We are a consumer brand for indoor model flying, and we have our products made under contract. Our customers fly first-person races in living rooms, garages and small halls. They want a tiny brushless racing quadcopter, 66 mm between diagonal motors, that carries a camera and video transmitter. It is sold assembled, without battery or receiver, because owners already have these.

It will hit walls, furniture and floors daily. A light brush against a wall should not reach the blades. After a crash the owner should be able to change a motor or propeller at the kitchen table without soldering. Batteries are swapped every few minutes, by hand. Flying is indoors or in calm, dry air.

| Need | Target or limit |
|---|---|
| Yearly volume | 10,000 |
| Motor diagonal | 66 mm |
| Size without battery | at most 95 x 95 x 36 mm |
| Mass without battery and receiver | at most 28 g |
| Owner's battery and receiver | up to 14 g together |
| Full thrust | at least 2.5 times the heaviest take-off weight |
| Hover power, heaviest battery | 18 W at 3.7 V |
| Crash load | 15 N up or down at any one motor, body held, without breaking |
| Camera angle | adjustable, level to 25° upward |
| Video | 5.8 GHz, at most 25 mW |
| Battery | one lithium polymer cell, 300 to 450 mAh, section 11.5 x 6.5 to 18 x 7 mm, two-pin plug of 2.0 mm pitch |
| Flight electronics | the common 16 x 16 mm M2 hole pattern, so that owners can fit other boards |
| Repair | motor and propeller changed without soldering |
| Factory cost | aim of 45 US dollars |

---

**What the numbers ask of each rotor**

I plan for 25 g dry, so take-off is 25 + 14 = 39 g. Hover needs 39 / 4 = 9.8 g a rotor, and the thrust target needs 2.5 x 39 / 4 = 24.4 g. The worst structural case is the crash: 15 N at one motor, about 40 times the whole take-off weight.

**Propeller size inside a 66 mm diagonal**

Neighbouring motors stand 66 / √2 = 46.7 mm apart.

| Propeller | Result |
|---|---|
| 25 mm | Thrust at one speed goes with the fourth power of diameter, so the 30 g estimated below falls to 30 x (25 / 31)⁴ = 13 g. For 24.4 g it must turn at 69,000 rpm, where the motor generates over 3.1 V of the cell's 3.7 V and too little is left to drive its current. Loses. |
| 31 mm | 89 mm over the guards, and room for a canopy between the discs. Chosen. |
| 45 mm | About the largest that the spacing admits. Even with a 1 mm gap and a 1.1 mm guard it measures 46.7 + 2 x 24.6 = 95.9 mm. Too wide. |

**Motor against propeller**

The motor is a bought 0802 outrunner of 22,000 rpm a volt, which gives 60 / (2π x 22,000) = 0.43 mN m an ampere. I estimate 30 g of thrust at 50,000 rpm for 1.3 mN m, which must be tested. That takes 3 A. The motor gives 0.86 mN m lasting at 2 A and 1.7 mN m peak at 4 A. At 50,000 rpm it generates 2.3 V, which leaves 1.4 V of the cell's 3.7 V for resistance.

In hover the torque falls with thrust to 1.3 x 9.8 / 30 = 0.42 mN m, or 1 A a motor. Even if each took that at the cell's full 3.7 V, four motors would need 14.5 W. The camera unit takes 1.2 W. There is no gearing: the propeller presses onto the 1 mm shaft, which runs in two bronze bushes.

**A frame for the crash load**

| Frame | Result |
|---|---|
| One polycarbonate moulding with ducts | At 62 MPa yield an arm must be 2.2 mm thick, 45% heavier than 1 mm glass-epoxy of the same outline. One broken duct scraps the frame. |
| Carbon plate, separate guards | Stronger and lighter, but dearer sheet, and it conducts under the boards. |
| Glass-epoxy plate, separate guards | Its arm carries the load at 1 mm in plain bending. The cost aim decides for it. |

The arm is weakest near its root, 4.9 mm wide and 16.9 mm from the motor's axis. At 15 N the stress is 6 x 15 x 16.9 / (4.9 x 1²) = 310 MPa. FR4 bears about 345 MPa in the weaker of its two fibre directions, so the sheet is laid with its fibres along the arms. At 0.8 mm the stress would be 485 MPa, so the plate is 1 mm.

**Guarding only the side that meets walls**

Each guard is a band round about 146° of the disc, facing outward, on two legs 116° apart. Full rings would add about 1.9 g in all, over half the 3 g mass allowance, to shield blades that face the canopy. The band stands about 4.4 mm off the blade tips. Its foot is clamped under the arm by the motor's own screws: 1.1 mm of guard, 1 mm of plate and 1.4 mm of thread use up the 3.5 mm screw. One mould serves all four corners.

I take a light brush as 0.5 m/s into a wall, all on one guard: 39 g then carries 4.9 mJ. A band 1 mm off the tips, on spokes as thin as the foot, would meet the blades at 0.4 N, about the craft's own weight. That is 0.4 x 1 / 2 = 0.2 mJ, or 0.1 m/s. So the band stands farther out, the spokes thicken to 2 mm past the arm's edge, and the legs are 2.4 mm wide and 1.7 mm thick at the bottom.

| Under 1 N inward | Gives, by estimate |
|---|---|
| Legs and spokes | Each leg 0.4 mm, its spoke 12.7² x 13.6 / (2300 x 1.67) = 0.6 mm, the spoke's thin root 0.4 mm; sideways about as much. Two legs share the load: 1.4 / 2 = 0.7 mm |
| Band between the legs | 0.106 x 20.7³ / (2300 x 0.51) = 0.8 mm |

Closing the gap takes 4.4 / 1.5 = 2.9 N and 2.9 x 4.4 / 2 = 6.4 mJ, which 39 g carries at 0.57 m/s.

**Battery below, camera in front, antenna lying down**

A cell on top of the boards would lift the 32 mm roof by 7 mm, past the 36 mm limit. It therefore hangs under the plate in a silicone loop, which passes over a tongue cut in the plate. The loop is 30 mm round inside. The smallest cell stretches it by 30%, the largest by 70%. Four rubber pads hold the cell 0.9 mm clear of the screw heads.

The camera sits between the canopy's cheeks, 14 mm apart, on two screws. Tightening them clamps it at the chosen angle. A bought nano camera with a 25 mW transmitter avoids a radio development. Its dipole is 25 mm long. Standing up from the camera it would reach about 47 mm, so it snaps in under the roof.

**Boards and wiring**

Two 21 mm boards stack on the 16 x 16 pattern, 4 mm apart, with the speed controller below. Its four motor sockets face outward, so a plug pulls out sideways with the upper board in place. Their pins go through the board, so that pulling a plug doesn't lift a pad. A ten-pin connector joins the boards.

Three leads run along each arm through a shrink sleeve. The front ones enter through arches in the canopy, the rear ones through its open back. The camera's four wires are 50 to 55 mm long, so that they can be plugged in with the canopy held over the frame. The power leads are 54 mm long and turn back to meet the cell. A fuse is soldered into the plus lead, 1.5 mm behind the battery plug.

**Pieces, materials and processes**

| Piece | Material | Process | What it asks of the shape |
|---|---|---|---|
| Frame plate | FR4 | drilled and routed in panels, tumbled | flat, rounded inner corners |
| Guard | polycarbonate | injection moulded, two plates | leaning walls |
| Canopy | polycarbonate | injection moulded, four slides and a fork in the core | draft, even 1.1 mm wall |
| Propellers, two of each hand | clear nylon (PA6) | injection moulded | cored hub, 0.6 mm blades |
| Two boards | FR4 | etched, placed, soldered | two outlines, one hole pattern |
| Battery band | silicone | moulded round a core | loop open at both ends |
| Battery pad | EPDM | die-cut | plain outline |

Motors, camera unit, antenna, connectors, fuse, screws and nylon spacers are bought.

**Building and mending it**

1. Fold the band over its tongue and stick the pads on.
2. Put motors above and guards below each arm, and drive three screws upward.
3. Fit the stack screws and tapped spacers, then the speed controller and standoffs. Plug in the motors.
4. Fit the flight controller and its nuts.
5. On the bench, put antenna and camera into the canopy. Plug the camera in, lower the canopy and drive three screws from below.
6. Press the propellers on, with each shaft supported through the hole under the motor.

To change a motor, the owner pulls its propeller, removes the canopy, pulls one plug and undoes three screws.

**Check against the brief**

| Target | Verdict |
|---|---|
| Volume 10,000 | met: moulds and panel work suit it |
| Diagonal 66 mm | met |
| 95 x 95 x 36 mm | met: 89 x 89 x 32 mm |
| 28 g dry | 25 g estimated; to be weighed |
| 14 g of battery and receiver | met: counted in every flight load above |
| Thrust 2.5 times weight | 4 x 30 / 39 = 3.1 estimated; to be tested |
| Hover 18 W | at most about 16 W before iron losses and the boards' own use; to be tested |
| 15 N at a motor | not shown: in plain bending the arm reaches 310 against 345 MPa, a thin margin that leaves out the notch at its root and daily repeats; these, and the plate's bridges beside the band's slot, about 4 mm wide, to be worked out, widened where too weak, and drop-tested |
| Camera 0 to 25° | met: -14 to 30° |
| 5.8 GHz, 25 mW | met by the bought unit |
| Battery sizes and plug | met: the smallest and largest sections stretch the band by 30 and 70%; plug of 2.0 mm pitch |
| Battery swapped by hand | not shown: a 17 mm pull tab opens the band; the pull it needs, and the wear of band and plug, to be tested |
| 16 x 16 mm M2 | met |
| Light wall contact | met by estimate: a guard takes 6.4 mJ before it reaches the blades, and a brush at 0.5 m/s carries 4.9 mJ; to be brush-tested |
| Repair without soldering | met for a motor with its plug fitted |
| Cost 45 dollars | not costed; pieces, moulds and assembly to be priced before release; served by glass-epoxy, one guard mould for four corners, and bought motors and camera |

These weak spots stay open:
- A side load of about 2.9 N, by estimate, bends a guard onto the blade tips. A hit on one guard at more than 0.57 m/s does that. Whether a light brush may be harder is a question for the buyer; if so, the guard must be stiffer.
- Motors, plugs and leads bear full throttle, up to 16 A in all, only in bursts, which the speed controller must cut short.
- The speed controller loses an estimated 3 W at full throttle and relies on the propellers' wash. It must not be run hard on the bench in still air. Owners will try it after a repair, so its program, which isn't in the model yet, must lower the current step by step, leaving a craft in the air able to land, when it runs hot or a burst lasts too long. The limits are to be found by test.
- There is no switch. The pilot disarms or unplugs the cell. Neither is quick enough if a crash shorts the wiring and the cell heats, so the plus lead has a 15 A fuse. The 16 A bursts are 7% over its rating, and I ask that it open within 10 s at 30 A. With an estimated 0.085 ohm round the short, the smallest cell drives 3.7 / 0.085 = 44 A. This is to be tested with shorted cells, a worn one among them. A short between cell and fuse stays unguarded, and a blown fuse is replaced with solder. The first needs cells with their own cut-off, the second a plug-in fuse; the buyer has yet to be asked about both.

I won't release the craft until the plate has passed its sums and drop test, the guard its brush test, the fuse its short test, and the speed controller's limits are set.

design.py (build123d, millimetres) builds the pieces and their assembly, and ends with product, the parts list, where each made piece names the folder of its shop programs. Its other words: bodies: what moves as one, the first standing still; joins: how the copies of a body hold; joints: a tree, each at 0 in the pose drawn; holds_by: the pair that keeps a setting, or hand, or load; cables: drawn only; order: each copy with the way it comes from, and how far; show: about six seconds of the product at work; in_place: wound, tied or threaded where it sits; yearly: how many are made in a year; spec: the ratings, loads, sizes and flows of such a product; turn: leaves its place by turning; drives: what moves each axis; tools: tool points with their payload; balances: it walks, flies, swims or balances; tolerances: datums, sizes and fits that matter, by piece. Part 1 of 2:

FILE: design.py
import functools
import math
from bisect import bisect
from itertools import accumulate

from build123d import *

# The nose points to -y; left and right are the pilot's, so left is +x.

# ---- Layout
DIAGONAL = 66
ARM = DIAGONAL / 2
# rotor: direction of its arm, spin seen from above (1 anticlockwise), angle of its first blade
ROTORS = {"front left": (-45, 1, 62), "front right": (-135, -1, 66), "rear right": (135, 1, 27), "rear left": (45, -1, 76)}

# ---- Screws
SCREW_D, SCREW_PITCH = 1.4, 0.3  # M1.4, motors and camera
MOTOR_SCREW_L, CAMERA_SCREW_L = 3.5, 4  # one diameter into aluminium, two into plastic
SCREW_HEAD_D, SCREW_HEAD_H, SCREW_HOLE = 2.5, 0.6, 1.6
THIN_HEAD = (3.5, 0.6)  # across and high: the heads over the cell are thin and smooth
TAPPER_D, TAPPER_PITCH, TAPPER_LENGTH, TAPPER_HOLE, TAPPER_PILOT = 1.7, 0.6, 6, 1.9, 1.45  # canopy
STACK_D, STACK_PITCH, STACK_LENGTH, STACK_HOLE = 2, 0.4, 10, 2.2  # M2

# ---- Guard; its z = 0 is the underside of its pad
GUARD_R, GUARD_WALL, GUARD_HEIGHT, BAND_HEIGHT = 21.2, 1.1, 16, 4.6
GUARD_BEND, GUARD_LEAN, LEG_WALL = 6, 3.5, 1.7
LEG_ANGLE, LEG_WIDTH, LEG_DRAFT, LEG_FLARE = 58, 2.4, 1.5, 3.6
BAND_END, BAND_CORNER = 5.5, 2  # how far the band runs on past a leg
PAD_LOBE, SPOKE_ROOT, SPOKE_REACH = 1.8, 3.6, 11
SPOKE_WALL, SPOKE_RISE = 2, (5.5, 6.7)  # the spokes thicken between these radii, clear of the arm and the pad's lobes
GUARD_PARTING = GUARD_HEIGHT - 2.2

# ---- Frame plate
PLATE_T = 1
PLATE_Z = SCREW_HEAD_H + GUARD_WALL
DECK = PLATE_Z + PLATE_T
MOTOR_PCD, CLIP_HOLE = 6.6, 2.8  # three M1.4 on a 6.6 circle, the 0802 motor's standard face
STACK_PATTERN = 16  # the 16 x 16 M2 standard face of the boards
# half of an arm from its tip inward: along the arm from the motor's axis, across it, corner radius
ARM_OUTLINE = [(7.3, 0, 2), (-1.9, 5.3, 2), (-6.2, 1.9, 4)]
# half of the body between the arms: x, y, corner radius
NOSE_OUTLINE = [(0, -21.2, 12), (5.4, -20.2, 2), (7.9, -11.6, 1.5)]
NOSE_WINDOW = [(0, -8.6, 2), (4.1, -12, 2), (3, -15.6, 1.5)]
SIDE_OUTLINE = [(9.9, -6.2, 1.5), (16.9, -2.8, 1.2), (16.9, 3.2, 1.2), (10.2, 6.6, 1.5)]
REAR_OUTLINE = [(9.8, 13.5, 2)]
TONGUE_WIDTH, TONGUE_FROM, TONGUE_TO = 9, -5.5, 5.2  # carries the battery band
TONGUE_HEAD = (11, 1.6)  # keeps the band from sliding off
SLOT_WIDTH, SLOT_END = 14.8, 6.7  # round the tongue; a new band goes in from below, over the head
CANOPY_SCREWS = [(0, -18.4), (14.65, 0.2), (-14.65, 0.2)]

# ---- Canopy
CANOPY_WALL = 1.1
# level sections: z, y of the nose, y of the tail, half width over the cheeks, radius of the skirt
CANOPY_ROWS = [(1.6, -20.9, 26.6, 8.4, 16.7), (6.5, -20.5, 26.4, 8.3, 16.45), (10.5, -20.1, 26.2, 8.25, 15.8), (14.5, -19.6, 26, 8.2, 14),
               (19.5, -18.9, 25.8, 8.15, 10.9), (24, -18.2, 25.6, 8.05, 8.2), (27, -17.4, 25.2, 7.85, 6), (29.3, -16.3, 23.6, 7.15, 4),
               (31, -14.5, 20.9, 5.4, 2), (31.7, -12.8, 19.6, 3.7, 1), (32, -10.9, 18.8, 1.6, 0.5)]
CHEEK_FROM, CHEEK_TO, TAIL_SHARE = -12, 1, 0.6  # the cheeks are parallel over this length, then close in
NOSE_FULLNESS, SKIRT_Y, SKIRT_BLEND, SKIRT_SWEEP = 2.5, 0.6, 2.5, 1.6  # behind its widest place the skirt is drawn out
# the shoulder on each cheek, behind the pivot: middle of its arched crease (y, z), reach forward, back and up, how far it stands out, width of its ledge
SHOULDER_AT, SHOULDER_REACH, SHOULDER_OUT, SHOULDER_LEDGE = (-5.3, 17.5), (6.2, 11, 5.4), 1.3, 2.4
# seen from the side: y, z, corner radius
ARCH = [(-19.5, 0, 0), (-16.2, 12.8, 5), (-4.3, 14.2, 5.5), (-2.1, 0, 0)]
BACK = [(2.4, 0, 0), (4, 10, 20), (9.8, 19.4, 12), (25.2, 26.6, 2), (40, 27.4, 0), (40, 0, 0)]
WINDOW_WIDTH, WINDOW_LOW, WINDOW_HIGH, WINDOW_BACK = 10.8, 15.4, 29.8, -13.5
POST_D, POST_TOP, BOSS_D, PILOT_DEPTH = 3.7, 16, 3.7, 7
DRAFT = 1
# The antenna's sleeve snaps between two jaws under the roof, behind a forked stop
JAW_Y, JAW_LENGTH, RIB_T, JAW_SQUEEZE, JAW_BARB, JAW_LEAD_IN = 8, 3, 1.1, 0.05, 0.3, (0.4, 0.8)
STOP_WIDTH, STOP_FORK, STOP_DROP, STOP_GAP = 3.8, 1.2, 1.4, 0.1

# ---- Propeller, 31 mm four-blade; its z = 0 is the underside of the hub
HUB_D, HUB_H, HUB_BORE, BLADES = 5.7, 4.7, 1.02, 4
HUB_TUBE_D, HUB_WALL = 2.3, 0.65  # cored from below: a tube round the shaft, and a rib to each blade
CRUSH_RIBS, CRUSH_D, CRUSH = 3, 0.2, 0.06  # they alone grip the shaft: 0.1 into its diameter, and 0.03 in the widest bore
HUB_BORE_TOLERANCE = (0, 0.07)
# At 50,000 rpm the four blades lift about 30 g for 1.3 mN m.
# blade sections: radius, width in plan, rise from trailing to leading edge, height of the middle, how far the middle leads
BLADE_ROWS = [(2.1, 3.2, 2.6, 2.2, 0), (4.2, 4, 2.8, 2.2, 0.15), (6.5, 4.8, 2.8, 2.25, 0.4), (9, 5, 2.5, 2.35, 0.5), (12, 4.5, 1.85, 2.45, 0.35),
              (15.4, 3.7, 1.25, 2.55, 0)]
BLADE_T, BLADE_CAMBER = 0.6, 0.06
BLADE_NOSE, BLADE_TAIL, BLADE_EDGE = 0.7, 1.2, 0.2  # lengths of the round nose and of the taper to the trailing edge, and that edge's thickness

# ---- Motor, 0802 outrunner; its z = 0 is the underside of its base, and +x points outward along the arm
BASE_T, BASE_LOBE, TUBE_D, TUBE_TOP = 1.4, 1.25, 3, 5.5
BUSH_D, BUSH_L, BUSH_BORE, CLIP_ROOM = 2, 1.5, 1.04, 0.7
STATOR_D, STATOR_H, STATOR_Z, TEETH, TOOTH_W = 8.2, 2, 3.3, 9, 0.7
YOKE_R, COIL_FROM, COIL_TO, COIL_T = 2.1, 2.2, 3.5, 0.4
BELL_D, RING_T, RING_Z, RING_H = 10.5, 0.45, 2.6, 3.8  # the ring's wall closes the magnets' flux
POLES, MAGNET_T, MAGNET_H, MAGNET_ARC = 12, 0.55, 2.6, 24
CAP_RIM, CAP_TOP, CAP_HUB_D, VENTS, VENT_R, VENT_SIZE = 0.5, 8, 2.8, 5, 3.6, (1.9, 3.3)
SHAFT_D, SHAFT_TOP, GROOVE_D, CLIP_T, WASHER_T, END_PLAY = 1, 12.5, 0.7, 0.2, 0.15, 0.05
SLEEVE_PATH, SLEEVE_SIZE, SLEEVE_WALL = [(-10.2, 0.75), (-7, 0.75), (-4, 1.5)], (3.3, 1.5), 0.25
LEAD_D, LEAD_PITCH = 0.85, 0.9

# ---- Stack
BOARD_SIZE, BOARD_CORNER, BOARD_T = 21, 2.5, 0.8
SPACER_H, STANDOFF_H, HEX_FLATS, NUT_H = 2, 4, 4, 1.6  # the tapped spacer locks its screw to the plate; the standoff drops on
ESC_Z = DECK + SPACER_H
FC_Z = ESC_Z + BOARD_T + STANDOFF_H
EDGE = BOARD_SIZE / 2
# side-entry sockets: pins, pitch, width, depth, height
MOTOR_SOCKET = (3, 1.25, 5.5, 4.2, 3.5)  # PicoBlade 53048-0310, right-angle, soldered through the board
SIGNAL_SOCKET = (4, 1, 6, 4.2, 2.9)  # the 1.0 mm SH size
SOCKET_WALL, SOCKET_TAIL, PIN_SIZE, PLUG_GRIP = 0.45, 0.7, 0.3, 0.04
MOTOR_PLUG_OUT, SIGNAL_PLUG_OUT = 1.2, 1.7
PIN_SETBACK, PIN_HOLE, PIN_TAIL, SOCKET_EAR = 4.45, 0.5, 0.7, (1.3, 0.85, 2.2)  # the motor socket's pins, behind its mouth and clipped under the board
MOTOR_SOCKET_X, MOTOR_SOCKET_Y = 11.1, 2.85
RECEIVER_X = 9  # the receiver's socket stands back, so that its wires can turn before the canopy's boss
LINK_PINS, LINK_PITCH, LINK_SIZE, LINK_Y, LINK_SOCKET_H = 5, 0.8, (5.2, 2.4), 0.3, 3  # joins the two boards
POWER_TAB, POWER_PADS, POWER_HOLE, POWER_LEAD_D = (4.6, 14), [(2, 12), (-2, 12)], 1.5, 1.6  # plus, minus; 22 AWG

# ---- Battery fittings
BATTERY_PLUG, BATTERY_PITCH, BATTERY_PLUG_AT = (5.9, 7.5, 4.5), 2, (-7, 28, 3.2)  # PH 2.0, the one-cell standard
LEAD_TURN_Y, LEAD_TURN_R, LEAD_SPREAD = 39, 4.5, 1.15  # the leads spread a little to pass the fuse
FUSE_D, FUSE_L, FUSE_Y = 2.4, 7.1, 33  # in the plus lead, close behind the battery plug
# The band is 30 round inside: a stick cell of 11.5 x 6.5 stretches it by 30%, one of 18 x 7 by 70%
BAND_WIDTH, BAND_T, BAND_Y, BAND_DROP, BAND_SPREAD, BAND_BEND = 8, 0.6, -0.5, 1.05, 13.6, 0.3
TAB_WIDTH, TAB_LENGTH, TAB_RIBS, TAB_RIB_D, TAB_RIB_PITCH = 5, 17, 3, 0.8, 1.5  # the pull tab reaches past the plate's rear edge
# Solid rubber, 70 Shore A: the pads stand 0.9 over the screw heads, and give 0.2 under 100 N
PAD_SIZE, PAD_CORNER, PAD_T = (3, 6), 1, 1.5
PADS = [(5.45, -13.4, -11), (4.4, 10.1, 0)]  # on each side: x, y, angle

# ---- Camera; its origin lies on the pivot, and it looks along -y
PIVOT_Y, PIVOT_Z, TILT, TILT_RANGE = -11.7, 21.9, 13, (-14, 30)  # the transmitter meets the canopy at one end, the camera's socket at the other
CAMERA_WIDTH, CAMERA_BODY, CAMERA_CORNER, LUG_D, LUG_THREAD = 14, 13.2, 3, 3, 3.5  # the nano size, 14 mm over its two tapped lugs
SHELL_FRONT, SHELL_SHOULDER, SHELL_BACK, SHELL_NOSE_D = -4.6, -0.7, 1.9, 10
LENS_D, LENS_FRONT, LENS_HEAD, LENS_THREAD, GLASS_D, GLASS_SEAT = 9.4, -5.7, 2, 7, 2.6, 4
HOLDER_L, SENSOR_BOARD, TRANSMITTER_BOARD, CAMERA_BOARD_T, CAMERA_BOARD_GAP = 2.5, 12.6, 10.2, 0.9, 2.2
CAMERA_PINS = (1.27, TRANSMITTER_BOARD - 1.6, 6, 2)  # two rows join the boards
SENSOR_Y = SHELL_BACK + HOLDER_L
TRANSMITTER_Y = SENSOR_Y + CAMERA_BOARD_T + CAMERA_BOARD_GAP
CAMERA_BACK = TRANSMITTER_Y + CAMERA_BOARD_T
ANTENNA_Y, ANTENNA_Z, ANTENNA_D, ANTENNA_SLEEVE, WHIP_D, WHIP_L, WHIP_GRIP = 0.5, 28.7, 3.6, 12.5, 2.4, 12.5, 0.25  # two quarter waves
WIRE_D, COAX_D = 0.6, 0.8
COAX_SOCKET_AT, COAX_SOCKET, COAX_PLUG = (-3.8, 1.8), (2.6, 0.35, 2, 1.25), (2.8, 2.4, 3.6)  # U.FL: x, z; base, its height, rim, its height; cup, height, barrel

UP = (Align.CENTER, Align.CENTER, Align.MIN)
DOWN = (Align.CENTER, Align.CENTER, Align.MAX)


def tan(degrees):
    return math.tan(math.radians(degrees))


def turned(x, y, degrees):
    c, s = math.cos(math.radians(degrees)), math.sin(math.radians(degrees))
    return x * c - y * s, x * s + y * c


def rounded_polygon(corners):
    """A face from corners (x, y, radius): straight lines and tangent arcs."""
    points, arcs = [Vector(x, y) for x, y, _ in corners], []
    for k, (corner, (_, _, radius)) in enumerate(zip(points, corners)):
        back, on = (points[k - 1] - corner).normalized(), (points[(k + 1) % len(points)] - corner).normalized()
        half = math.radians(back.get_angle(on)) / 2
        reach, crown = radius / math.tan(half), radius / math.sin(half) - radius
        arcs.append((corner + back * reach, corner + (back + on).normalized() * crown, corner + on * reach) if radius else (corner,))
    edges = []
    for arc, following in zip(arcs, arcs[1:] + arcs[:1]):
        if len(arc) == 3:
            edges.append(Edge.make_three_point_arc(*arc))
        if (following[0] - arc[-1]).length > 1e-6:
            edges.append(Edge.make_line(arc[-1], following[0]))
    face = Face(Wire(edges))
    return face if face.normal_at().Z > 0 else -face


def faired(rows, count):
    """Rows at even steps, on curves that pass through the given ones and never overshoot them."""
    steps = [math.dist(a, b) for a, b in zip(rows, rows[1:])]
    rates = [[(v - u) / h for u, v in zip(a, b)] for a, b, h in zip(rows, rows[1:], steps)]
    inner = ([2 * p * q / (p + q) if p * q > 0 else 0 for p, q in zip(a, b)] for a, b in zip(rates, rates[1:]))
    slopes, run, out = [rates[0], *inner, rates[-1]], [0, *accumulate(steps)], []
    for i in range(count):
        s = run[-1] * i / (count - 1)
        k = min(bisect(run, s), len(steps)) - 1
        t, h = (s - run[k]) / steps[k], steps[k]
        out.append([(1 + 2 * t) * (1 - t) ** 2 * a + t * (1 - t) ** 2 * h * p + t * t * (3 - 2 * t) * b + t * t * (t - 1) * h * q
                    for a, b, p, q in zip(rows[k], rows[k + 1], slopes[k], slopes[k + 1])])
    return out


# ================================================================ frame plate
def plate_outline():
    def arm(angle):
        edge = [(u, -v, r) for u, v, r in ARM_OUTLINE[:0:-1]] + ARM_OUTLINE
        return [(*turned(ARM + u, v, angle), r) for u, v, r in edge]

    half = NOSE_OUTLINE + arm(-45) + SIDE_OUTLINE + arm(45) + REAR_OUTLINE
    return rounded_polygon(half + [(-x, y, r) for x, y, r in half[:0:-1]])


def plate_cutouts():
    """The slot round the tongue, and the window in the nose."""
    neck, head, shoulder = TONGUE_WIDTH / 2, TONGUE_HEAD[0] / 2, TONGUE_TO - TONGUE_HEAD[1]
    slot = [(SLOT_WIDTH / 2, SLOT_END, 2.8), (SLOT_WIDTH / 2, TONGUE_FROM, 1.5), (neck, TONGUE_FROM, 1), (neck, shoulder, 0.5), (head, shoulder, 0.4), (head, TONGUE_TO, 1.1)]
    return [rounded_polygon(half + [(-x, y, r) for x, y, r in half[::-1] if x]) for half in (slot, NOSE_WINDOW)]


def plate_holes():
    """Places by drill size."""
    arms = [angle for angle, _, _ in ROTORS.values()]
    lobes = [turned(MOTOR_PCD / 2, 0, k * 120) for k in range(3)]
    return {SCREW_HOLE: [turned(ARM + u, v, angle) for angle in arms for u, v in lobes],
            TAPPER_HOLE: CANOPY_SCREWS,
            STACK_HOLE: stack_places(),
            CLIP_HOLE: [turned(ARM, 0, angle) for angle in arms]}


def stack_places():
    return [turned(STACK_PATTERN / 2, STACK_PATTERN / 2, k * 90) for k in range(4)]


def make_frame_plate():
    with BuildPart() as plate:
        with BuildSketch():
            add(plate_outline())
            add(plate_cutouts(), mode=Mode.SUBTRACT)
        extrude(amount=PLATE_T)
        for diameter, places in plate_holes().items():
            with Locations(*places):
                Hole(diameter / 2)
    return plate.part


# ================================================================ guard
def bowl_radius(z):
    """Outside radius of the guard's leaning wall."""
    return GUARD_R - (GUARD_PARTING - z) * tan(GUARD_LEAN)


def guard_inside():
    """The inner face of spoke, leg and band, from the axis up to the mould's parting: r, z, corner radius."""
    return [(0, GUARD_WALL, 0), (SPOKE_RISE[0], GUARD_WALL, 0), (SPOKE_RISE[1], SPOKE_WALL, 0),
            (bowl_radius(SPOKE_WALL) - LEG_WALL, SPOKE_WALL, GUARD_BEND - LEG_WALL), (GUARD_R - GUARD_WALL, GUARD_PARTING, 0)]


def leg_outline():
    """A leg and the end of the band, seen along its spoke."""
    low, half = GUARD_HEIGHT - BAND_HEIGHT, lambda z: LEG_WIDTH / 2 + z * tan(LEG_DRAFT)
    top = GUARD_HEIGHT + 0.05
    return rounded_polygon([(half(-1), -1, 0), (half(low - 2), low - 2, LEG_FLARE + 1.4), (BAND_END, low + 0.9, BAND_CORNER), (BAND_END, top, BAND_CORNER),
                            (-BAND_END, top, 0), (-BAND_END, low, 0), (-half(low), low, LEG_FLARE), (-half(-1), -1, 0)])


def pad_outline():
    """Three lobes round the motor screws, and the roots of the two spokes."""
    lobe, waist = MOTOR_PCD / 2 + 2 * PAD_LOBE, LEG_WIDTH / 2 - 0.1
    spoke = [(3.5, -SPOKE_ROOT / 2, 0.9), (SPOKE_REACH, -waist, 0), (SPOKE_REACH, waist, 0), (3.5, SPOKE_ROOT / 2, 0.9)]
    half = [(*turned(u, v, LEG_ANGLE), r) for u, v, r in spoke] + [(*turned(lobe, 0, 120), PAD_LOBE)]
    return rounded_polygon([(lobe, 0, PAD_LOBE)] + half + [(x, -y, r) for x, y, r in half[::-1]])


def make_propeller_guard():
    with BuildPart() as keep:
        extrude(pad_outline(), amount=SPOKE_WALL + 0.5)
        with BuildSketch(Plane.YZ.rotated((0, 0, LEG_ANGLE))):
            add(leg_outline())
        extrude(amount=GUARD_R + 1)
        mirror(about=Plane.XZ)
        with BuildSketch(Plane.XY.offset(GUARD_HEIGHT - BAND_HEIGHT)):
            Polygon((0, 0), turned(2 * GUARD_R, 0, 10 - LEG_ANGLE), turned(2 * GUARD_R, 0, LEG_ANGLE - 10), align=None)
        extrude(amount=BAND_HEIGHT + 0.05)
    with BuildPart() as guard:
        with BuildSketch(Plane.XZ):
            rim = [(GUARD_R - GUARD_WALL + 0.05, GUARD_HEIGHT, 0.3), (GUARD_R - 0.05, GUARD_HEIGHT, 0.3), (GUARD_R, GUARD_PARTING, 0)]
            add(rounded_polygon(guard_inside() + rim + [(bowl_radius(0), 0, GUARD_BEND), (0, 0, 0)]))
        revolve(axis=Axis.Z)
        add(keep.part, mode=Mode.INTERSECT)
        Hole(CLIP_HOLE / 2)
        with PolarLocations(MOTOR_PCD / 2, 3):
            Hole(SCREW_HOLE / 2)
    return guard.part


# ================================================================ canopy
def shoulder(y, z):
    """How far the shoulder stands out of the cheek."""
    forward, back, up = SHOULDER_REACH
    along, above = y - SHOULDER_AT[0], max(z - SHOULDER_AT[1], 0)
    inside = (1 - math.hypot(along / (back if along > 0 else forward), above / up)) * up / SHOULDER_LEDGE
    share = min(max(inside, 0), 1)
    return SHOULDER_OUT * share ** 2 * (3 - 2 * share)


def canopy_section(z, nose, tail, cheek, skirt):
    """Points round one level of the canopy: a full nose, flat cheeks that swell into the round skirt, a narrow tail."""
    front, back = max(CHEEK_FROM, nose + 0.9 * cheek), tail - 0.45 * cheek

    def half_width(y):
        side = cheek * (1 - (1 - TAIL_SHARE) * (max(y - CHEEK_TO, 0) / (CANOPY_ROWS[0][2] - 4 - CHEEK_TO)) ** 1.7) + shoulder(y, z)
        reach = (y - SKIRT_Y) / (SKIRT_SWEEP if y > SKIRT_Y else 1)
        swell = (skirt ** 2 - reach ** 2 - side ** 2) / (2 * side)
        swell = max(swell, 0) + max(SKIRT_BLEND - abs(swell), 0) ** 2 / (4 * SKIRT_BLEND)
        return math.sqrt(side ** 2 + 2 * side * swell)

    def corner(k, count):
        """Shares of width and length along a full, superelliptic quarter."""
        c, s = turned(1, 0, 90 * k / count)
        size = (c ** NOSE_FULLNESS + s ** NOSE_FULLNESS) ** (-1 / NOSE_FULLNESS)
        return s * size, c * size

    half = [(w * half_width(y := front + (nose - front) * d), y) for w, d in (corner(k, 7) for k in range(7))]
    half += [(half_width(y := front + (back - front) * k / 32), y) for k in range(33)]
    half += [(w * half_width(back), back + (tail - back) * d) for w, d in (corner(k, 4) for k in range(3, -1, -1))]
    return [Vector(x, y, z) for x, y in half + [(-x, y) for x, y in half[-2:0:-1]]]


@functools.cache
def canopy_body(wall=0):
    """The canopy's outer body, or with a wall the room inside it."""
    net = [canopy_section(*row) for row in faired(CANOPY_ROWS, 41)]
    wires = []
    for i, ring in enumerate(net):
        below, above, points = net[max(i - 1, 0)], net[min(i + 1, len(net) - 1)], []
        for k, point in enumerate(ring):
            normal = (ring[(k + 1) % len(ring)] - ring[k - 1]).cross(above[k] - below[k]).normalized()
            inner = point - normal * wall
            level = {0: point.Z - wall / 2, len(net) - 1: point.Z - wall}.get(i, inner.Z)
            points.append(Vector(inner.X, inner.Y, level))
        wires.append(Wire([Edge.make_spline(points, periodic=True, parameters=list(range(len(points) + 1)))]))
    return Solid.make_loft(wires)


def canopy_posts():
    """The nose post and the two side bosses, still without their pilot holes."""
    with BuildPart() as posts:
        for (x, y), diameter in zip(CANOPY_SCREWS, (POST_D, BOSS_D, BOSS_D)):
            with Locations((x, y, DECK)):
                Cone(diameter / 2 - 0.05, diameter / 2 + 0.1, POST_TOP - DECK + (3 if x else 0), align=UP)
    return posts.part


def antenna_holders():
    """Two barbed jaws round the antenna's sleeve, and the stop ahead of it, whose fork passes the cable."""
    roof = CANOPY_ROWS[-1][0] - CANOPY_WALL / 2 - ANTENNA_Z
    face, barb = ANTENNA_D / 2 - JAW_SQUEEZE, ANTENNA_D / 2 - JAW_BARB
    catch = -math.sqrt((ANTENNA_D / 2) ** 2 - barb ** 2)
    tip = catch - JAW_LEAD_IN[1]
    with BuildPart() as holders:
        with BuildSketch(Plane.XZ.offset(-JAW_Y)):
            with Locations((0, ANTENNA_Z)):
                Polygon((face, roof), (face, catch / 2), (barb, catch), (barb + JAW_LEAD_IN[0], tip), (face + RIB_T, tip),
                        (face + RIB_T + (roof - tip) * tan(DRAFT), roof), align=None)
        extrude(amount=JAW_LENGTH / 2, both=True)
        mirror(about=Plane.YZ)
        with BuildSketch(Plane.XZ.offset(STOP_GAP - ANTENNA_Y)):
            with Locations((0, ANTENNA_Z - STOP_DROP)):
                Rectangle(STOP_WIDTH, roof + STOP_DROP, align=(Align.CENTER, Align.MIN))
                SlotCenterToCenter(2 * STOP_DROP, STOP_FORK, rotation=90, mode=Mode.SUBTRACT)
        extrude(amount=RIB_T)
    return holders.part


def canopy_pilots():
    with BuildPart() as pilots:
        with Locations(*[(x, y, DECK - 1) for x, y in CANOPY_SCREWS]):
            Cone(TAPPER_PILOT / 2 + 0.03, TAPPER_PILOT / 2 - 0.05, PILOT_DEPTH + 1, align=UP)
    return pilots.part


def canopy_openings(outline=rounded_polygon):
    """The arches for the front motors' leads, and the open back."""
    with BuildPart() as openings:
        with BuildSketch(Plane.YZ.offset(POST_D / 2 + 1)):
            add(outline(ARCH))
        extrude(amount=30)
        mirror(about=Plane.YZ)
        with BuildSketch(Plane.YZ):
            add(outline(BACK))
        extrude(amount=30, both=True)
    return openings.part


def canopy_window():
    """The lens window, drafted toward the front; it reaches back over the top of the nose post."""
    length = 20
    with BuildPart() as window:
        with BuildSketch(Plane.XZ.offset(length - WINDOW_BACK)):
            with Locations((0, (WINDOW_LOW + WINDOW_HIGH) / 2)):
                SlotOverall(*(size + 2 * length * tan(DRAFT) for size in (WINDOW_HIGH - WINDOW_LOW, WINDOW_WIDTH)), rotation=90)
        extrude(amount=length, dir=(0, 1, 0), taper=DRAFT)
    return window.part


def canopy_pins():
    """The pivot holes in the cheeks and the antenna's hole in the tail."""
    with BuildPart() as pins:
        with Locations(Plane.YZ.offset(CAMERA_WIDTH / 2 - 1), Plane.YZ.offset(-30)):
            with Locations((PIVOT_Y, PIVOT_Z)):
                Cylinder(SCREW_HOLE / 2, 31 - CAMERA_WIDTH / 2, align=UP)
        with Locations(Plane.XZ.offset(-40)):
            with Locations((0, ANTENNA_Z)):
                Cylinder((WHIP_D - WHIP_GRIP) / 2, 21, align=UP)
    return pins.part


@functools.cache
def make_canopy():
    with BuildPart() as room:
        add(canopy_body(CANOPY_WALL))
        add(canopy_posts(), mode=Mode.SUBTRACT)
        add(antenna_holders(), mode=Mode.SUBTRACT)
    with BuildPart() as canopy:
        add(canopy_body())
        add(room.part, mode=Mode.SUBTRACT)
        split(bisect_by=Plane.XY.offset(DECK))
        for cut in (canopy_openings(), canopy_window(), canopy_pins(), canopy_pilots()):
            add(cut, mode=Mode.SUBTRACT)
    return canopy.part


# ================================================================ propeller
def blade_line(row, share, lift=0):
    """A point of a blade section's mean line; share runs from -1 at the trailing edge to 1 at the leading edge."""
    radius, width, rise, height, lead = row
    return radius, lead + share * width / 2, height + share * rise / 2 + BLADE_CAMBER * math.hypot(width, rise) * (1 - share ** 2) + lift


def blade_thickness(behind, chord):
    """At that distance behind the leading edge."""
    nose, tail = max(1 - behind / BLADE_NOSE, 0), max(1 - (chord - behind) / BLADE_TAIL, 0)
    return BLADE_T * math.sqrt(1 - nose ** 2) - (BLADE_T - BLADE_EDGE) * tail ** 2


def blade_section(row):
    """A thin cambered aerofoil: a round nose, and a taper to the trailing edge."""
    chord = math.hypot(row[1], row[2])
    shares = [math.cos(math.radians(angle)) for angle in range(0, 181, 12)]
    lifts = [blade_thickness(chord * (1 - s) / 2, chord) / 2 * chord / row[1] for s in shares]
    skins = [[Vector(blade_line(row, s, side * lift)) for s, lift in zip(shares, lifts)] for side in (1, -1)]
    parting = Vector(blade_line(row, -1 - BLADE_EDGE / 2 / row[1]))
    return Face(Wire([edge for skin in skins for edge in (Edge.make_spline(skin, parameters=list(range(len(shares)))), Edge.make_line(skin[-1], parting))]))


def hub_pockets():
    with BuildPart() as pockets:
        with BuildSketch():
            Circle(HUB_D / 2 - HUB_WALL)
            Circle(HUB_TUBE_D / 2, mode=Mode.SUBTRACT)
            with PolarLocations(0, BLADES):
                Rectangle(HUB_D, HUB_WALL, align=(Align.MIN, Align.CENTER), mode=Mode.SUBTRACT)
        extrude(amount=HUB_H - HUB_WALL, taper=DRAFT / 2)
    return pockets.part


def hub_bore():
    """The bore for the 1 mm shaft, with its lead-in and crush ribs."""
    radius = HUB_BORE / 2
    with BuildPart() as bore:
        with BuildSketch(Plane.XZ):
            Polygon((0, 0), (radius + 0.15, 0), (radius, 0.3), (radius, HUB_H), (0, HUB_H), align=None)
        revolve(axis=Axis.Z)
        with PolarLocations(radius - CRUSH + CRUSH_D / 2, CRUSH_RIBS), Locations((0, 0, 0.5)):
            Cylinder(CRUSH_D / 2, HUB_H, align=UP, mode=Mode.SUBTRACT)
    return bore.part


@functools.cache
def make_propeller_ccw():
    with BuildPart() as blade:
        loft([blade_section(row) for row in faired(BLADE_ROWS, 9)])
    with BuildPart() as propeller:
        with BuildSketch(Plane.XZ):
            add(rounded_polygon([(0, 0, 0), (HUB_D / 2, 0, 0), (HUB_D / 2, 2.9, 0), (HUB_D / 2 - 0.08, HUB_H, 0.5), (0, HUB_H, 0)]))
        revolve(axis=Axis.Z)
        with PolarLocations(0, BLADES):
            add(blade.part)
        add(hub_pockets(), mode=Mode.SUBTRACT)
        add(hub_bore(), mode=Mode.SUBTRACT)
    return propeller.part


def make_propeller_cw():
    with BuildPart() as propeller:
        add(mirror(make_propeller_ccw(), about=Plane.XZ, mode=Mode.PRIVATE))
    return propeller.part


# ================================================================ motor, bought as a unit
def make_motor_base():
    with BuildPart() as base:
        with BuildSketch():
            tip = MOTOR_PCD / 2 + BASE_LOBE
            lobe = [(tip, -1.05, BASE_LOBE - 0.1), (tip, 1.05, BASE_LOBE - 0.1), (*turned(2.1, 0, 60), 3)]
            add(rounded_polygon([(*turned(x, y, angle), r) for angle in (0, 120, 240) for x, y, r in lobe]))
        extrude(amount=BASE_T)
        Cylinder(TUBE_D / 2 + 0.3, STATOR_Z, align=UP)
        Cylinder(TUBE_D / 2, TUBE_TOP, align=UP)
        Hole(BUSH_D / 2)
        Cylinder(CLIP_HOLE / 2 - 0.1, CLIP_ROOM, align=UP, mode=Mode.SUBTRACT)
        with PolarLocations(MOTOR_PCD / 2, 3):
            Hole(SCREW_D / 2)
    return base.part


def ring(outside, bore, height):
    with BuildPart() as part:
        Cylinder(outside / 2, height, align=UP)
        Hole(bore / 2)
    return part.part


def make_motor_bush():
    return ring(BUSH_D, BUSH_BORE, BUSH_L)


def make_motor_washer():
    return ring(BUSH_D, BUSH_BORE, WASHER_T)


def make_motor_clip():
    with BuildPart() as clip:
        add(ring(BUSH_D, GROOVE_D, CLIP_T))
        with Locations((BUSH_D / 2, 0, 0)):
            Box(BUSH_D, 0.8 * GROOVE_D, 1, mode=Mode.SUBTRACT)
    return clip.part


def make_motor_stator():
    with BuildPart() as stator:
        with BuildSketch():
            Circle(STATOR_D / 2)
            Circle(COIL_TO + 0.2, mode=Mode.SUBTRACT)
            with PolarLocations(STATOR_D / 2, TEETH, start_angle=180 / TEETH):
                Rectangle(2, 0.6, mode=Mode.SUBTRACT)
            with PolarLocations(COIL_TO - 0.7, TEETH):
                Rectangle(2, TOOTH_W)
            Circle(YOKE_R)
            Circle(TUBE_D / 2, mode=Mode.SUBTRACT)
        extrude(amount=STATOR_H)
    return stator.part


def make_motor_winding():
    """Nine coils, and the ring of wire under them that joins them into three phases."""
    with BuildPart() as coil:
        with BuildSketch(Plane.YZ.offset(COIL_FROM)):
            with Locations((0, STATOR_H / 2)):
                RectangleRounded(TOOTH_W + 2 * COIL_T, STATOR_H + 2 * COIL_T, 1.3 * COIL_T)
                Rectangle(TOOTH_W, STATOR_H, mode=Mode.SUBTRACT)
        extrude(amount=COIL_TO - COIL_FROM)
    with BuildPart() as winding:
        with PolarLocations(0, TEETH):
            add(coil.part)
        with Locations((0, 0, -COIL_T - 0.25)):
            add(ring(2 * COIL_FROM + 1.6, 2 * COIL_FROM + 0.4, 0.4))
    return winding.part


def make_motor_ring():
    return ring(BELL_D, BELL_D - 2 * RING_T, RING_H)


def make_motor_magnet():
    with BuildPart() as magnet:
        with BuildSketch(Plane.XZ.rotated((0, 0, -MAGNET_ARC / 2))):
            with Locations((BELL_D / 2 - RING_T - MAGNET_T / 2, MAGNET_H / 2)):
                Rectangle(MAGNET_T, MAGNET_H)
        revolve(axis=Axis.Z, revolution_arc=MAGNET_ARC)
    return magnet.part


def make_motor_cap():
    outer, seat, top, hub = BELL_D / 2, BELL_D / 2 - RING_T, RING_Z + RING_H, CAP_HUB_D / 2
    with BuildPart() as cap:
        with BuildSketch(Plane.XZ):
            Polygon((SHAFT_D / 2, TUBE_TOP + WASHER_T), (hub, TUBE_TOP + WASHER_T), (hub, CAP_TOP - 1), (seat - 0.5, top), (seat - 0.5, top - 0.5),
                    (seat, top - 0.5), (seat, top), (outer, top), (outer, top + CAP_RIM - 0.15), (outer - 0.15, top + CAP_RIM), (outer - 0.6, top + CAP_RIM),
                    (hub, CAP_TOP - 0.3), (hub, CAP_TOP), (SHAFT_D / 2, CAP_TOP), align=None)
        revolve(axis=Axis.Z)
        with BuildSketch(Plane.XY.offset(top - 0.1)):
            with PolarLocations(VENT_R, VENTS):
                Ellipse(VENT_SIZE[0] / 2, VENT_SIZE[1] / 2)
        extrude(amount=3, mode=Mode.SUBTRACT)
    return cap.part


CLIP_Z = CLIP_ROOM - WASHER_T - END_PLAY - CLIP_T


def make_motor_shaft():
    with BuildPart() as shaft:
        Cylinder(SHAFT_D / 2, SHAFT_TOP, align=UP)
        chamfer(shaft.edges().sort_by(Axis.Z)[-1], 0.2)
        with Locations((0, 0, CLIP_Z)):
            add(ring(2 * SHAFT_D, GROOVE_D, CLIP_T), mode=Mode.SUBTRACT)
    return shaft.part


def make_lead_sleeve():
    points = [(x, 0, z) for x, z in SLEEVE_PATH]
    with BuildPart() as sleeve:
        with BuildLine():
            Line(*points[:2])
            TangentArc(*points[1:], tangent=(1, 0, 0))
        with BuildSketch(Plane(points[0], x_dir=(0, 1, 0), z_dir=(1, 0, 0))):
            SlotOverall(*SLEEVE_SIZE)
            SlotOverall(*(size - 2 * SLEEVE_WALL for size in SLEEVE_SIZE), mode=Mode.SUBTRACT)
        sweep()
    return sleeve.part


# ================================================================ screws and spacers
def pan_head_screw(d, length, head_d, head_h, point=0.2):
    with BuildPart() as screw:
        with BuildSketch(Plane.XZ):
            add(rounded_polygon([(0, -length, 0), (d * 0.35, -length, 0), (d / 2, point - length, 0), (d / 2, 0, 0), (head_d / 2, 0, 0),
                                 (head_d / 2, head_h, 0.6 * head_h), (0, head_h, 0)]))
        revolve(axis=Axis.Z)
        for plane in (Plane.XZ, Plane.YZ):
            with BuildSketch(plane):
                Polygon((-0.33 * head_d, head_h), (-0.1 * d, 0.1), (0.1 * d, 0.1), (0.33 * head_d, head_h), align=None)
            extrude(amount=0.12 * d, both=True, mode=Mode.SUBTRACT)
    return screw.part


def make_motor_screw():
    return pan_head_screw(SCREW_D, MOTOR_SCREW_L, SCREW_HEAD_D, SCREW_HEAD_H)


def make_camera_screw():
    return pan_head_screw(SCREW_D, CAMERA_SCREW_L, SCREW_HEAD_D, SCREW_HEAD_H)


def make_canopy_screw():
    return pan_head_screw(TAPPER_D, TAPPER_LENGTH, *THIN_HEAD, point=0.8)


def make_stack_screw():
    return pan_head_screw(STACK_D, STACK_LENGTH, *THIN_HEAD)


def hexagon(height, bore):
    with BuildPart() as part:
        with BuildSketch():
            RegularPolygon(HEX_FLATS / 2, 6, major_radius=False)
        extrude(amount=height)
        Hole(bore / 2)
    return part.part


def make_stack_spacer():
    return hexagon(SPACER_H, STACK_D)


def make_stack_standoff():
    return hexagon(STANDOFF_H, STACK_HOLE)


def make_stack_nut():
    return hexagon(NUT_H, STACK_D)


# ================================================================ boards and connectors
def board_outline(power_tab=False):
    half = [(EDGE, -EDGE, BOARD_CORNER), (EDGE, EDGE, BOARD_CORNER)]
    if power_tab:
        half += [(POWER_TAB[0], EDGE, 1), (*POWER_TAB, 1.5)]
    return rounded_polygon(half + [(-x, y, r) for x, y, r in half[::-1]])


def make_speed_controller():
    with BuildPart() as board:
        extrude(board_outline(power_tab=True), amount=BOARD_T)
        with Locations(*stack_places()):
            Hole(STACK_HOLE / 2)
        with Locations(*POWER_PADS):
            Hole(POWER_HOLE / 2)
        with GridLocations(2 * (MOTOR_SOCKET_X - PIN_SETBACK), 2 * MOTOR_SOCKET_Y, 2, 2), GridLocations(1, MOTOR_SOCKET[1], 1, MOTOR_SOCKET[0]):
            Hole(PIN_HOLE / 2)
    return board.part


def make_flight_controller():
    with BuildPart() as board:
        extrude(board_outline(), amount=BOARD_T)
        with Locations(*stack_places()):
            Hole(STACK_HOLE / 2)
    return board.part


def pin_places(pins, pitch):
    return [(k - (pins - 1) / 2) * pitch for k in range(pins)]


def socket(pins, pitch, width, depth, height):
    """Stands on z = 0 with its mouth at x = 0, open toward +x."""
    with BuildPart() as part:
        Box(depth, width, height, align=(Align.MAX, Align.CENTER, Align.MIN))
        with Locations((0, 0, height / 2)):
            Box(2 * (depth - 1), width - 2 * SOCKET_WALL, height - 2 * SOCKET_WALL, mode=Mode.SUBTRACT)
        for y in pin_places(pins, pitch):
            with Locations((1 - depth, y, height / 2)):
                Box(1.8, PIN_SIZE, PIN_SIZE, align=(Align.MIN, Align.CENTER, Align.CENTER))
        with Locations((-(depth - 1) / 2, width / 4, height - SOCKET_WALL)):  # key
            Box(depth - 1, 0.4, 0.6)
    return part.part


def plug(pins, pitch, width, depth, height, wire, out):
    """Drawn as it sits in its socket, from which it stands out so far."""
    with BuildPart() as part:
        with Locations((1 - depth, 0, height / 2)):
            Box(depth - 1 + out, width - 2 * SOCKET_WALL + PLUG_GRIP, height - 2 * SOCKET_WALL, align=(Align.MIN, Align.CENTER, Align.CENTER))
        with Locations((out, 0, height / 2)):
            Box(0.8, width - 0.3, height - 0.3, align=(Align.MAX, Align.CENTER, Align.CENTER))
        for y in pin_places(pins, pitch):
            with Locations((1 - depth, y, height / 2)):
                Box(4, PIN_SIZE, PIN_SIZE, mode=Mode.SUBTRACT)
            with Locations((out, y, height / 2)):
                Cylinder(wire / 2 + 0.05, 2, rotation=(0, 90, 0), mode=Mode.SUBTRACT)
        with Locations((-depth / 2, width / 4, height - SOCKET_WALL)):  # keyway
            Box(depth + 0.2, 0.5, 0.7, mode=Mode.SUBTRACT)
    return part.part


def make_motor_socket():
    """Its pins bend down behind the housing, between two ears, and go through the board."""
    pins, pitch, width, depth, height = MOTOR_SOCKET
    with BuildPart() as part:
        add(socket(*MOTOR_SOCKET))
        with Locations((-depth, 0, 0)), GridLocations(1, width - SOCKET_EAR[1], 1, 2):
            Box(*SOCKET_EAR, align=(Align.MAX, Align.CENTER, Align.MIN))
        with Locations((-PIN_SETBACK, 0, height / 2)), GridLocations(1, pitch, 1, pins):
            Box(PIN_SIZE, PIN_SIZE, height / 2 + BOARD_T + PIN_TAIL, align=DOWN)
            Box(2 * (PIN_SETBACK - depth), PIN_SIZE, PIN_SIZE)
    return part.part


def make_motor_plug():
    return plug(*MOTOR_SOCKET, LEAD_D, MOTOR_PLUG_OUT)


def make_signal_socket():
    pins, pitch, _, depth, _ = SIGNAL_SOCKET
    with BuildPart() as part:
        add(socket(*SIGNAL_SOCKET))
        with Locations((-depth, 0, 0)), GridLocations(1, pitch, 1, pins):
            Box(SOCKET_TAIL, PIN_SIZE, PIN_SIZE, align=(Align.MAX, Align.CENTER, Align.MIN))
    return part.part


def make_camera_plug():
    return plug(*SIGNAL_SOCKET, WIRE_D, SIGNAL_PLUG_OUT)


LINK_TONGUE = (LINK_SIZE[0] - 1, LINK_SIZE[1] - 1.2, 1.5)


def make_stack_socket():
    with BuildPart() as part:
        Box(*LINK_SIZE, LINK_SOCKET_H, align=UP)
        with Locations((0, 0, LINK_SOCKET_H)):
            Box(*LINK_TONGUE[:2], LINK_TONGUE[2] + 0.2, align=DOWN, mode=Mode.SUBTRACT)
        with GridLocations(LINK_PITCH, 1, LINK_PINS, 1):
            Box(PIN_SIZE, LINK_SIZE[1] + 1, 0.15, align=UP)
    return part.part


def make_stack_header():
    """Hangs from z = 0."""
    shoulder = STANDOFF_H - LINK_SOCKET_H - 0.2
    with BuildPart() as part:
        Box(*LINK_SIZE, shoulder, align=DOWN)
        Box(*LINK_TONGUE[:2], shoulder + LINK_TONGUE[2], align=DOWN)
        with GridLocations(LINK_PITCH, 1, LINK_PINS, 1):
            Box(PIN_SIZE, LINK_SIZE[1] + 1, 0.15, align=DOWN)
    return part.part


# ================================================================ battery fittings
def make_battery_plug():
    """The leads enter at y = 0; the mouth, with its two pins and keyway, faces +y."""
    width, length, height = BATTERY_PLUG
    with BuildPart() as part:
        Box(width, length, height, align=(Align.CENTER, Align.MIN, Align.CENTER))
        with Locations((0, length, 0)):
            Box(width - 1, 9, height - 1, mode=Mode.SUBTRACT)
        with Locations((0, length, height / 2)):
            Box(1.2, 7, 2, mode=Mode.SUBTRACT)
        for x in pin_places(2, BATTERY_PITCH):
            with Locations((x, length - 3, 0)):
                Box(0.5, 3.6, 0.5)
            with Locations((x, 0, 0)):
                Cylinder(POWER_LEAD_D / 2 + 0.05, 3, rotation=(90, 0, 0), mode=Mode.SUBTRACT)
    return part.part


def make_lead_fuse():
    """Lies along y; a lead enters at each end."""
    with BuildPart() as fuse:
        Cylinder(FUSE_D / 2, FUSE_L, rotation=(90, 0, 0))
        with Locations((0, FUSE_L / 2, 0), (0, -FUSE_L / 2, 0)):
            Cylinder(POWER_LEAD_D / 2 + 0.1, 3, rotation=(90, 0, 0), mode=Mode.SUBTRACT)
    return fuse.part


def band_loop():
    """The band's inside, seen from the front: it hangs over the tongue and spreads under the plate, whose underside is at 0."""
    edge, bend = Vector(TONGUE_WIDTH / 2, PLATE_T), Vector(BAND_SPREAD / 2, BAND_BEND - BAND_DROP)
    run = bend - edge
    slope = math.atan2(-run.Y, run.X) - math.asin(BAND_BEND / run.length)
    half = [(edge.X + (PLATE_T + BAND_DROP) / math.tan(slope), -BAND_DROP, BAND_BEND), (edge.X, edge.Y, 0)]
    return rounded_polygon(half + [(-x, y, r) for x, y, r in half[::-1]])


def make_battery_band():
    """A slack loop. Its tab lifts it open, and the cell is pushed in from the nose."""
    thick, low, end = BAND_T + BAND_BEND, -BAND_DROP - BAND_T, BAND_WIDTH / 2 + TAB_LENGTH
    with BuildPart() as band:
        with BuildSketch(Plane.XZ):
            add(band_loop())
            offset(amount=BAND_T)
            add(band_loop(), mode=Mode.SUBTRACT)
        extrude(amount=BAND_WIDTH / 2, both=True)
        with BuildSketch(Plane.XY.offset(low)):
            half = [(TAB_WIDTH / 2, BAND_WIDTH / 2, 0), (TAB_WIDTH / 2, end, 1.5)]
            add(rounded_polygon(half + [(-x, y, r) for x, y, r in half[::-1]]))
        extrude(amount=thick)
        with Locations(*[(0, end - TAB_RIB_PITCH * (k + 1), low + thick) for k in range(TAB_RIBS)]):
            Cylinder(TAB_RIB_D / 2, TAB_WIDTH - 1, rotation=(0, 90, 0))
    return band.part


def make_battery_pad():
    with BuildPart() as pad:
        with BuildSketch():
            RectangleRounded(*PAD_SIZE, PAD_CORNER)
        extrude(amount=PAD_T)
    return pad.part


# ================================================================ camera, bought as a unit
def across_camera(y):
    """The plane at y, with its normal toward the back."""
    return Plane((0, y, 0), x_dir=(1, 0, 0), z_dir=(0, 1, 0))


def make_camera_shell():
    with BuildPart() as shell:
        for y, size, corner in ((SHELL_FRONT, SHELL_NOSE_D, SHELL_NOSE_D / 2 - 0.2), (SHELL_SHOULDER, CAMERA_BODY, CAMERA_CORNER)):
            with BuildSketch(across_camera(y)):
                RectangleRounded(size, size, corner)
        loft()
        with BuildSketch(across_camera(SHELL_SHOULDER)):
            RectangleRounded(CAMERA_BODY, CAMERA_BODY, CAMERA_CORNER)
        extrude(amount=SHELL_BACK - SHELL_SHOULDER)
        Cylinder(LUG_D / 2, CAMERA_WIDTH, rotation=(0, 90, 0))
        Cylinder(SCREW_D / 2, CAMERA_WIDTH, rotation=(0, 90, 0), mode=Mode.SUBTRACT)
        Cylinder(LENS_THREAD / 2, 12, rotation=(90, 0, 0), mode=Mode.SUBTRACT)
        with Locations(across_camera(LENS_FRONT)):
            Cylinder(LENS_D / 2, LENS_HEAD, align=UP, mode=Mode.SUBTRACT)
    return shell.part


def glass_seat():
    # the rim by which the barrel holds the glass, from the back forward
    return [(GLASS_D / 2, SHELL_BACK - 0.6), (GLASS_SEAT / 2, SHELL_BACK - 0.6), (GLASS_SEAT / 2, LENS_FRONT + 2), (GLASS_D / 2, LENS_FRONT + 2)]


def make_camera_lens():
    r, y, glass = LENS_D / 2, LENS_FRONT, GLASS_D / 2
    with BuildPart() as lens:
        with BuildSketch():
            Polygon((glass, y + 1.3), (glass + 0.5, y + 1.3), (glass + 0.5, y + 1), (glass + 1.1, y + 1), (glass + 1.1, y + 1.2), (r - 0.8, y + 0.3), (r - 0.8, y),
                    (r - 0.15, y), (r, y + 0.15), (r, y + LENS_HEAD), (LENS_THREAD / 2, y + LENS_HEAD), (LENS_THREAD / 2, SHELL_BACK), (glass, SHELL_BACK),
                    *glass_seat(), align=None)
        revolve(axis=Axis.Y)
    return lens.part

def make_camera_glass():
    with BuildPart() as glass:
        with BuildSketch():
            with BuildLine():
                crown = TangentArc((0, LENS_FRONT + 0.9), (GLASS_D / 2, LENS_FRONT + 1.4), tangent=(1, 0))
                Polyline(crown @ 1, *glass_seat()[::-1], (GLASS_D / 2, SHELL_BACK), (0, SHELL_BACK), crown @ 0)
            make_face()
        revolve(axis=Axis.Y)
    return glass.part


def make_camera_holder():
    with BuildPart() as holder:
        with BuildSketch(across_camera(SHELL_BACK)):
            RectangleRounded(SENSOR_BOARD, SENSOR_BOARD, 2)
            RectangleRounded(8, 8, 1, mode=Mode.SUBTRACT)
        extrude(amount=HOLDER_L)
    return holder.part


def make_camera_sensor_board():
    with BuildPart() as board:
        with BuildSketch(across_camera(SENSOR_Y)):
            RectangleRounded(SENSOR_BOARD, SENSOR_BOARD, 1.5)
        extrude(amount=CAMERA_BOARD_T)
        with Locations(across_camera(SENSOR_Y)):
            Box(6, 5, 0.8, align=DOWN)  # image sensor
        with Locations(across_camera(SENSOR_Y + CAMERA_BOARD_T)):
            Box(5, 5, 0.9, align=UP)  # video processor
            with GridLocations(*CAMERA_PINS):
                Box(0.5, 0.5, CAMERA_BOARD_GAP + CAMERA_BOARD_T, align=UP)  # pins to the transmitter
    return board.part


def make_video_transmitter():
    with BuildPart() as board:
        with BuildSketch(across_camera(TRANSMITTER_Y)):
            RectangleRounded(SENSOR_BOARD, TRANSMITTER_BOARD, 1)
            with GridLocations(*CAMERA_PINS):
                Rectangle(0.5, 0.5, mode=Mode.SUBTRACT)
        extrude(amount=CAMERA_BOARD_T)
        with Locations(across_camera(CAMERA_BACK)):
            with Locations((0.8, 0)):
                Box(5, 5, 0.9, align=UP)  # 5.8 GHz modulator
            with Locations((-4, 2.4)):
                Box(2.5, 2, 1, align=UP)  # channel button
        base, base_high, rim, rim_high = COAX_SOCKET
        with Locations(COAX_PLACE):
            Box(base, base, base_high, align=UP)
            Cylinder(rim / 2, rim_high, align=UP)
    return board.part


COAX_PLACE = Pos(COAX_SOCKET_AT[0], 0, COAX_SOCKET_AT[1]) * Location(across_camera(CAMERA_BACK))
COAX_HEIGHT = COAX_PLUG[1] - COAX_D


def make_antenna_plug():
    """The U.FL plug, as it sits on its socket; the cable leaves along +x."""
    (_, base_high, rim, rim_high), (cup, high, barrel) = COAX_SOCKET, COAX_PLUG
    with BuildPart() as part:
        with Locations((0, 0, base_high)):
            Cylinder(cup / 2, high - base_high, align=UP)
        with Locations(Plane.YZ), Locations((0, COAX_HEIGHT)):
            Cylinder(COAX_D / 2 + 0.2, barrel, align=UP)
        Cylinder((rim - PLUG_GRIP) / 2, rim_high, align=UP, mode=Mode.SUBTRACT)
    return part.part


def make_antenna():
    """A sleeve dipole in shrink tube, along +y."""
    thick, thin, end = ANTENNA_D / 2, WHIP_D / 2, ANTENNA_SLEEVE + WHIP_L
    with BuildPart() as antenna:
        with BuildSketch():
            add(rounded_polygon([(0, 0, 0), (thick, 0, 0.6), (thick, ANTENNA_SLEEVE - 0.8, 1), (thin, ANTENNA_SLEEVE + 0.8, 1), (thin, end, 0.3), (0, end, 0)]))
        revolve(axis=Axis.Y)
    return antenna.part


# ================================================================ places
def motor_place(rotor):
    return Rot(0, 0, ROTORS[rotor][0]) * Pos(ARM, 0, DECK)


def bell_place(rotor):
    return Pos(motor_place(rotor).position) * Rot(0, 0, ROTORS[rotor][2])


def side_of(rotor):
    """Signs of the rotor's x and y."""
    return [round(math.copysign(1, v)) for v in turned(1, 0, ROTORS[rotor][0])]


def motor_socket_place(rotor):
    sx, sy = side_of(rotor)
    return Pos(sx * MOTOR_SOCKET_X, sy * MOTOR_SOCKET_Y, ESC_Z + BOARD_T) * Rot(0, 0, 90 - 90 * sx)


CAMERA = Pos(0, PIVOT_Y, PIVOT_Z) * Rot(-TILT, 0, 0)
CAMERA_SOCKET = Pos(0, -EDGE, FC_Z + BOARD_T) * Rot(0, 0, -90)
RECEIVER_SOCKET = Pos(RECEIVER_X, 0, FC_Z + BOARD_T)
FUSE_PLACE = Pos(BATTERY_PLUG_AT[0], FUSE_Y, BATTERY_PLUG_AT[2] - LEAD_SPREAD * BATTERY_PITCH / 2)
FROM_BELOW = Rot(180, 0, 0)

if __name__ == "__main__":
    motors, bells, sockets = ([place(rotor) for rotor in ROTORS] for place in (motor_place, bell_place, motor_socket_place))
    spins = [spin for _, spin, _ in ROTORS.values()]
    guard, sleeve, pad = make_propeller_guard(), make_lead_sleeve(), make_battery_pad()
    motor_screw, camera_screw, canopy_screw = make_motor_screw(), make_camera_screw(), make_canopy_screw()
    ccw, cw = make_propeller_ccw(), make_propeller_cw()
    base, bush, stator, winding, washer = make_motor_base(), make_motor_bush(), make_motor_stator(), make_motor_winding(), make_motor_washer()
    cap, bell_ring, magnet, shaft, clip = make_motor_cap(), make_motor_ring(), make_motor_magnet(), make_motor_shaft(), make_motor_clip()
    stack_screw, spacer, standoff, nut = make_stack_screw(), make_stack_spacer(), make_stack_standoff(), make_stack_nut()
    motor_socket, motor_plug, signal_socket = make_motor_socket(), make_motor_plug(), make_signal_socket()
    assembly = Compound(children=[
        Pos(0, 0, PLATE_Z) * make_frame_plate(),  # Frame plate-1
        *[m * Pos(0, 0, SCREW_HEAD_H - DECK) * guard for m in motors],  # Propeller guard
        *[m * Rot(0, 0, a) * Pos(MOTOR_PCD / 2, 0, SCREW_HEAD_H - DECK) * FROM_BELOW * motor_screw for m in motors for a in (0, 120, 240)],  # Motor screw
        *[m * base for m in motors],  # Motor base
        *[m * Pos(0, 0, z) * bush for m in motors for z in (CLIP_ROOM, TUBE_TOP - BUSH_L)],  # Motor bush
        *[m * Pos(0, 0, STATOR_Z) * stator for m in motors],  # Motor stator
        *[m * Pos(0, 0, STATOR_Z) * winding for m in motors],  # Motor winding
        *[b * shaft for b in bells],  # Motor shaft
        *[b * cap for b in bells],  # Motor bell cap
        *[b * Pos(0, 0, RING_Z) * bell_ring for b in bells],  # Motor rotor ring
        *[b * Rot(0, 0, 360 * k / POLES) * Pos(0, 0, STATOR_Z + (STATOR_H - MAGNET_H) / 2) * magnet for b in bells for k in range(POLES)],  # Motor magnet
        *[b * Pos(0, 0, z) * washer for b in bells for z in (CLIP_Z + CLIP_T, TUBE_TOP)],  # Motor washer
        *[b * Pos(0, 0, CLIP_Z) * clip for b in bells],  # Motor clip
        *[m * sleeve for m in motors],  # Lead sleeve
        *[b * Pos(0, 0, CAP_TOP) * ccw for b, spin in zip(bells, spins) if spin > 0],  # Propeller CCW
        *[b * Pos(0, 0, CAP_TOP) * cw for b, spin in zip(bells, spins) if spin < 0],  # Propeller CW
        *[Pos(x, y, PLATE_Z) * FROM_BELOW * stack_screw for x, y in stack_places()],  # Stack screw
        *[Pos(x, y, DECK) * spacer for x, y in stack_places()],  # Stack spacer
        *[Pos(x, y, ESC_Z + BOARD_T) * standoff for x, y in stack_places()],  # Stack standoff
        *[Pos(x, y, FC_Z + BOARD_T) * nut for x, y in stack_places()],  # Stack nut
        Pos(0, 0, ESC_Z) * make_speed_controller(),  # Speed controller-1
        *[s * motor_socket for s in sockets],  # Motor socket
        *[s * motor_plug for s in sockets],  # Motor plug
        Pos(0, LINK_Y, ESC_Z + BOARD_T) * make_stack_socket(),  # Stack socket-1
        Pos(0, 0, FC_Z) * make_flight_controller(),  # Flight controller-1
        Pos(0, LINK_Y, FC_Z) * make_stack_header(),  # Stack header-1
        CAMERA_SOCKET * signal_socket,  # Camera socket-1
        RECEIVER_SOCKET * signal_socket,  # Receiver socket-1
        CAMERA_SOCKET * make_camera_plug(),  # Camera plug-1
        Pos(BATTERY_PLUG_AT) * Rot(0, 0, 180) * Rot(0, 90, 0) * make_battery_plug(),  # Battery plug-1
        FUSE_PLACE * make_lead_fuse(),  # Lead fuse-1
        Pos(0, BAND_Y, PLATE_Z) * make_battery_band(),  # Battery band-1
        *[Pos(s * x, y, PLATE_Z - PAD_T) * Rot(0, 0, s * angle) * pad for x, y, angle in PADS for s in (1, -1)],  # Battery pad
        Pos(0, 0, 0) * make_canopy(),  # Canopy-1
        *[Pos(x, y, PLATE_Z) * FROM_BELOW * canopy_screw for x, y in CANOPY_SCREWS],  # Canopy screw
        CAMERA * make_camera_shell(),  # Camera shell-1
        CAMERA * make_camera_lens(),  # Camera lens-1
        CAMERA * make_camera_glass(),  # Camera glass-1
        CAMERA * make_camera_holder(),  # Camera holder-1
        CAMERA * make_camera_sensor_board(),  # Camera sensor board-1
        CAMERA * make_video_transmitter(),  # Video transmitter-1
        *[CAMERA * Rot(0, 90 * s, 0) * Pos(0, 0, CAMERA_WIDTH / 2 + CANOPY_WALL) * camera_screw for s in (1, -1)],  # Camera screw
        Pos(0, ANTENNA_Y, ANTENNA_Z) * make_antenna(),  # Antenna-1
        CAMERA * COAX_PLACE * make_antenna_plug(),  # Antenna plug-1
    ])


# ================================================================ cables
def rounded(values):
    return [round(v, 2) for v in values]


def cable(d, finish, points, start, end, bodies=None):
    """A cable through points; it leaves the first along start and reaches the last along end."""
    points = [Vector(p) for p in points]
    ways = [Vector(start), *((b - p).normalized() + (p - a).normalized() for a, p, b in zip(points, points[1:], points[2:])), Vector(end)]
    return {"d": d, "finish": finish, "through": [[body, rounded(p), rounded(w.normalized())] for body, p, w in zip(bodies or ["frame"] * len(points), points, ways)]}
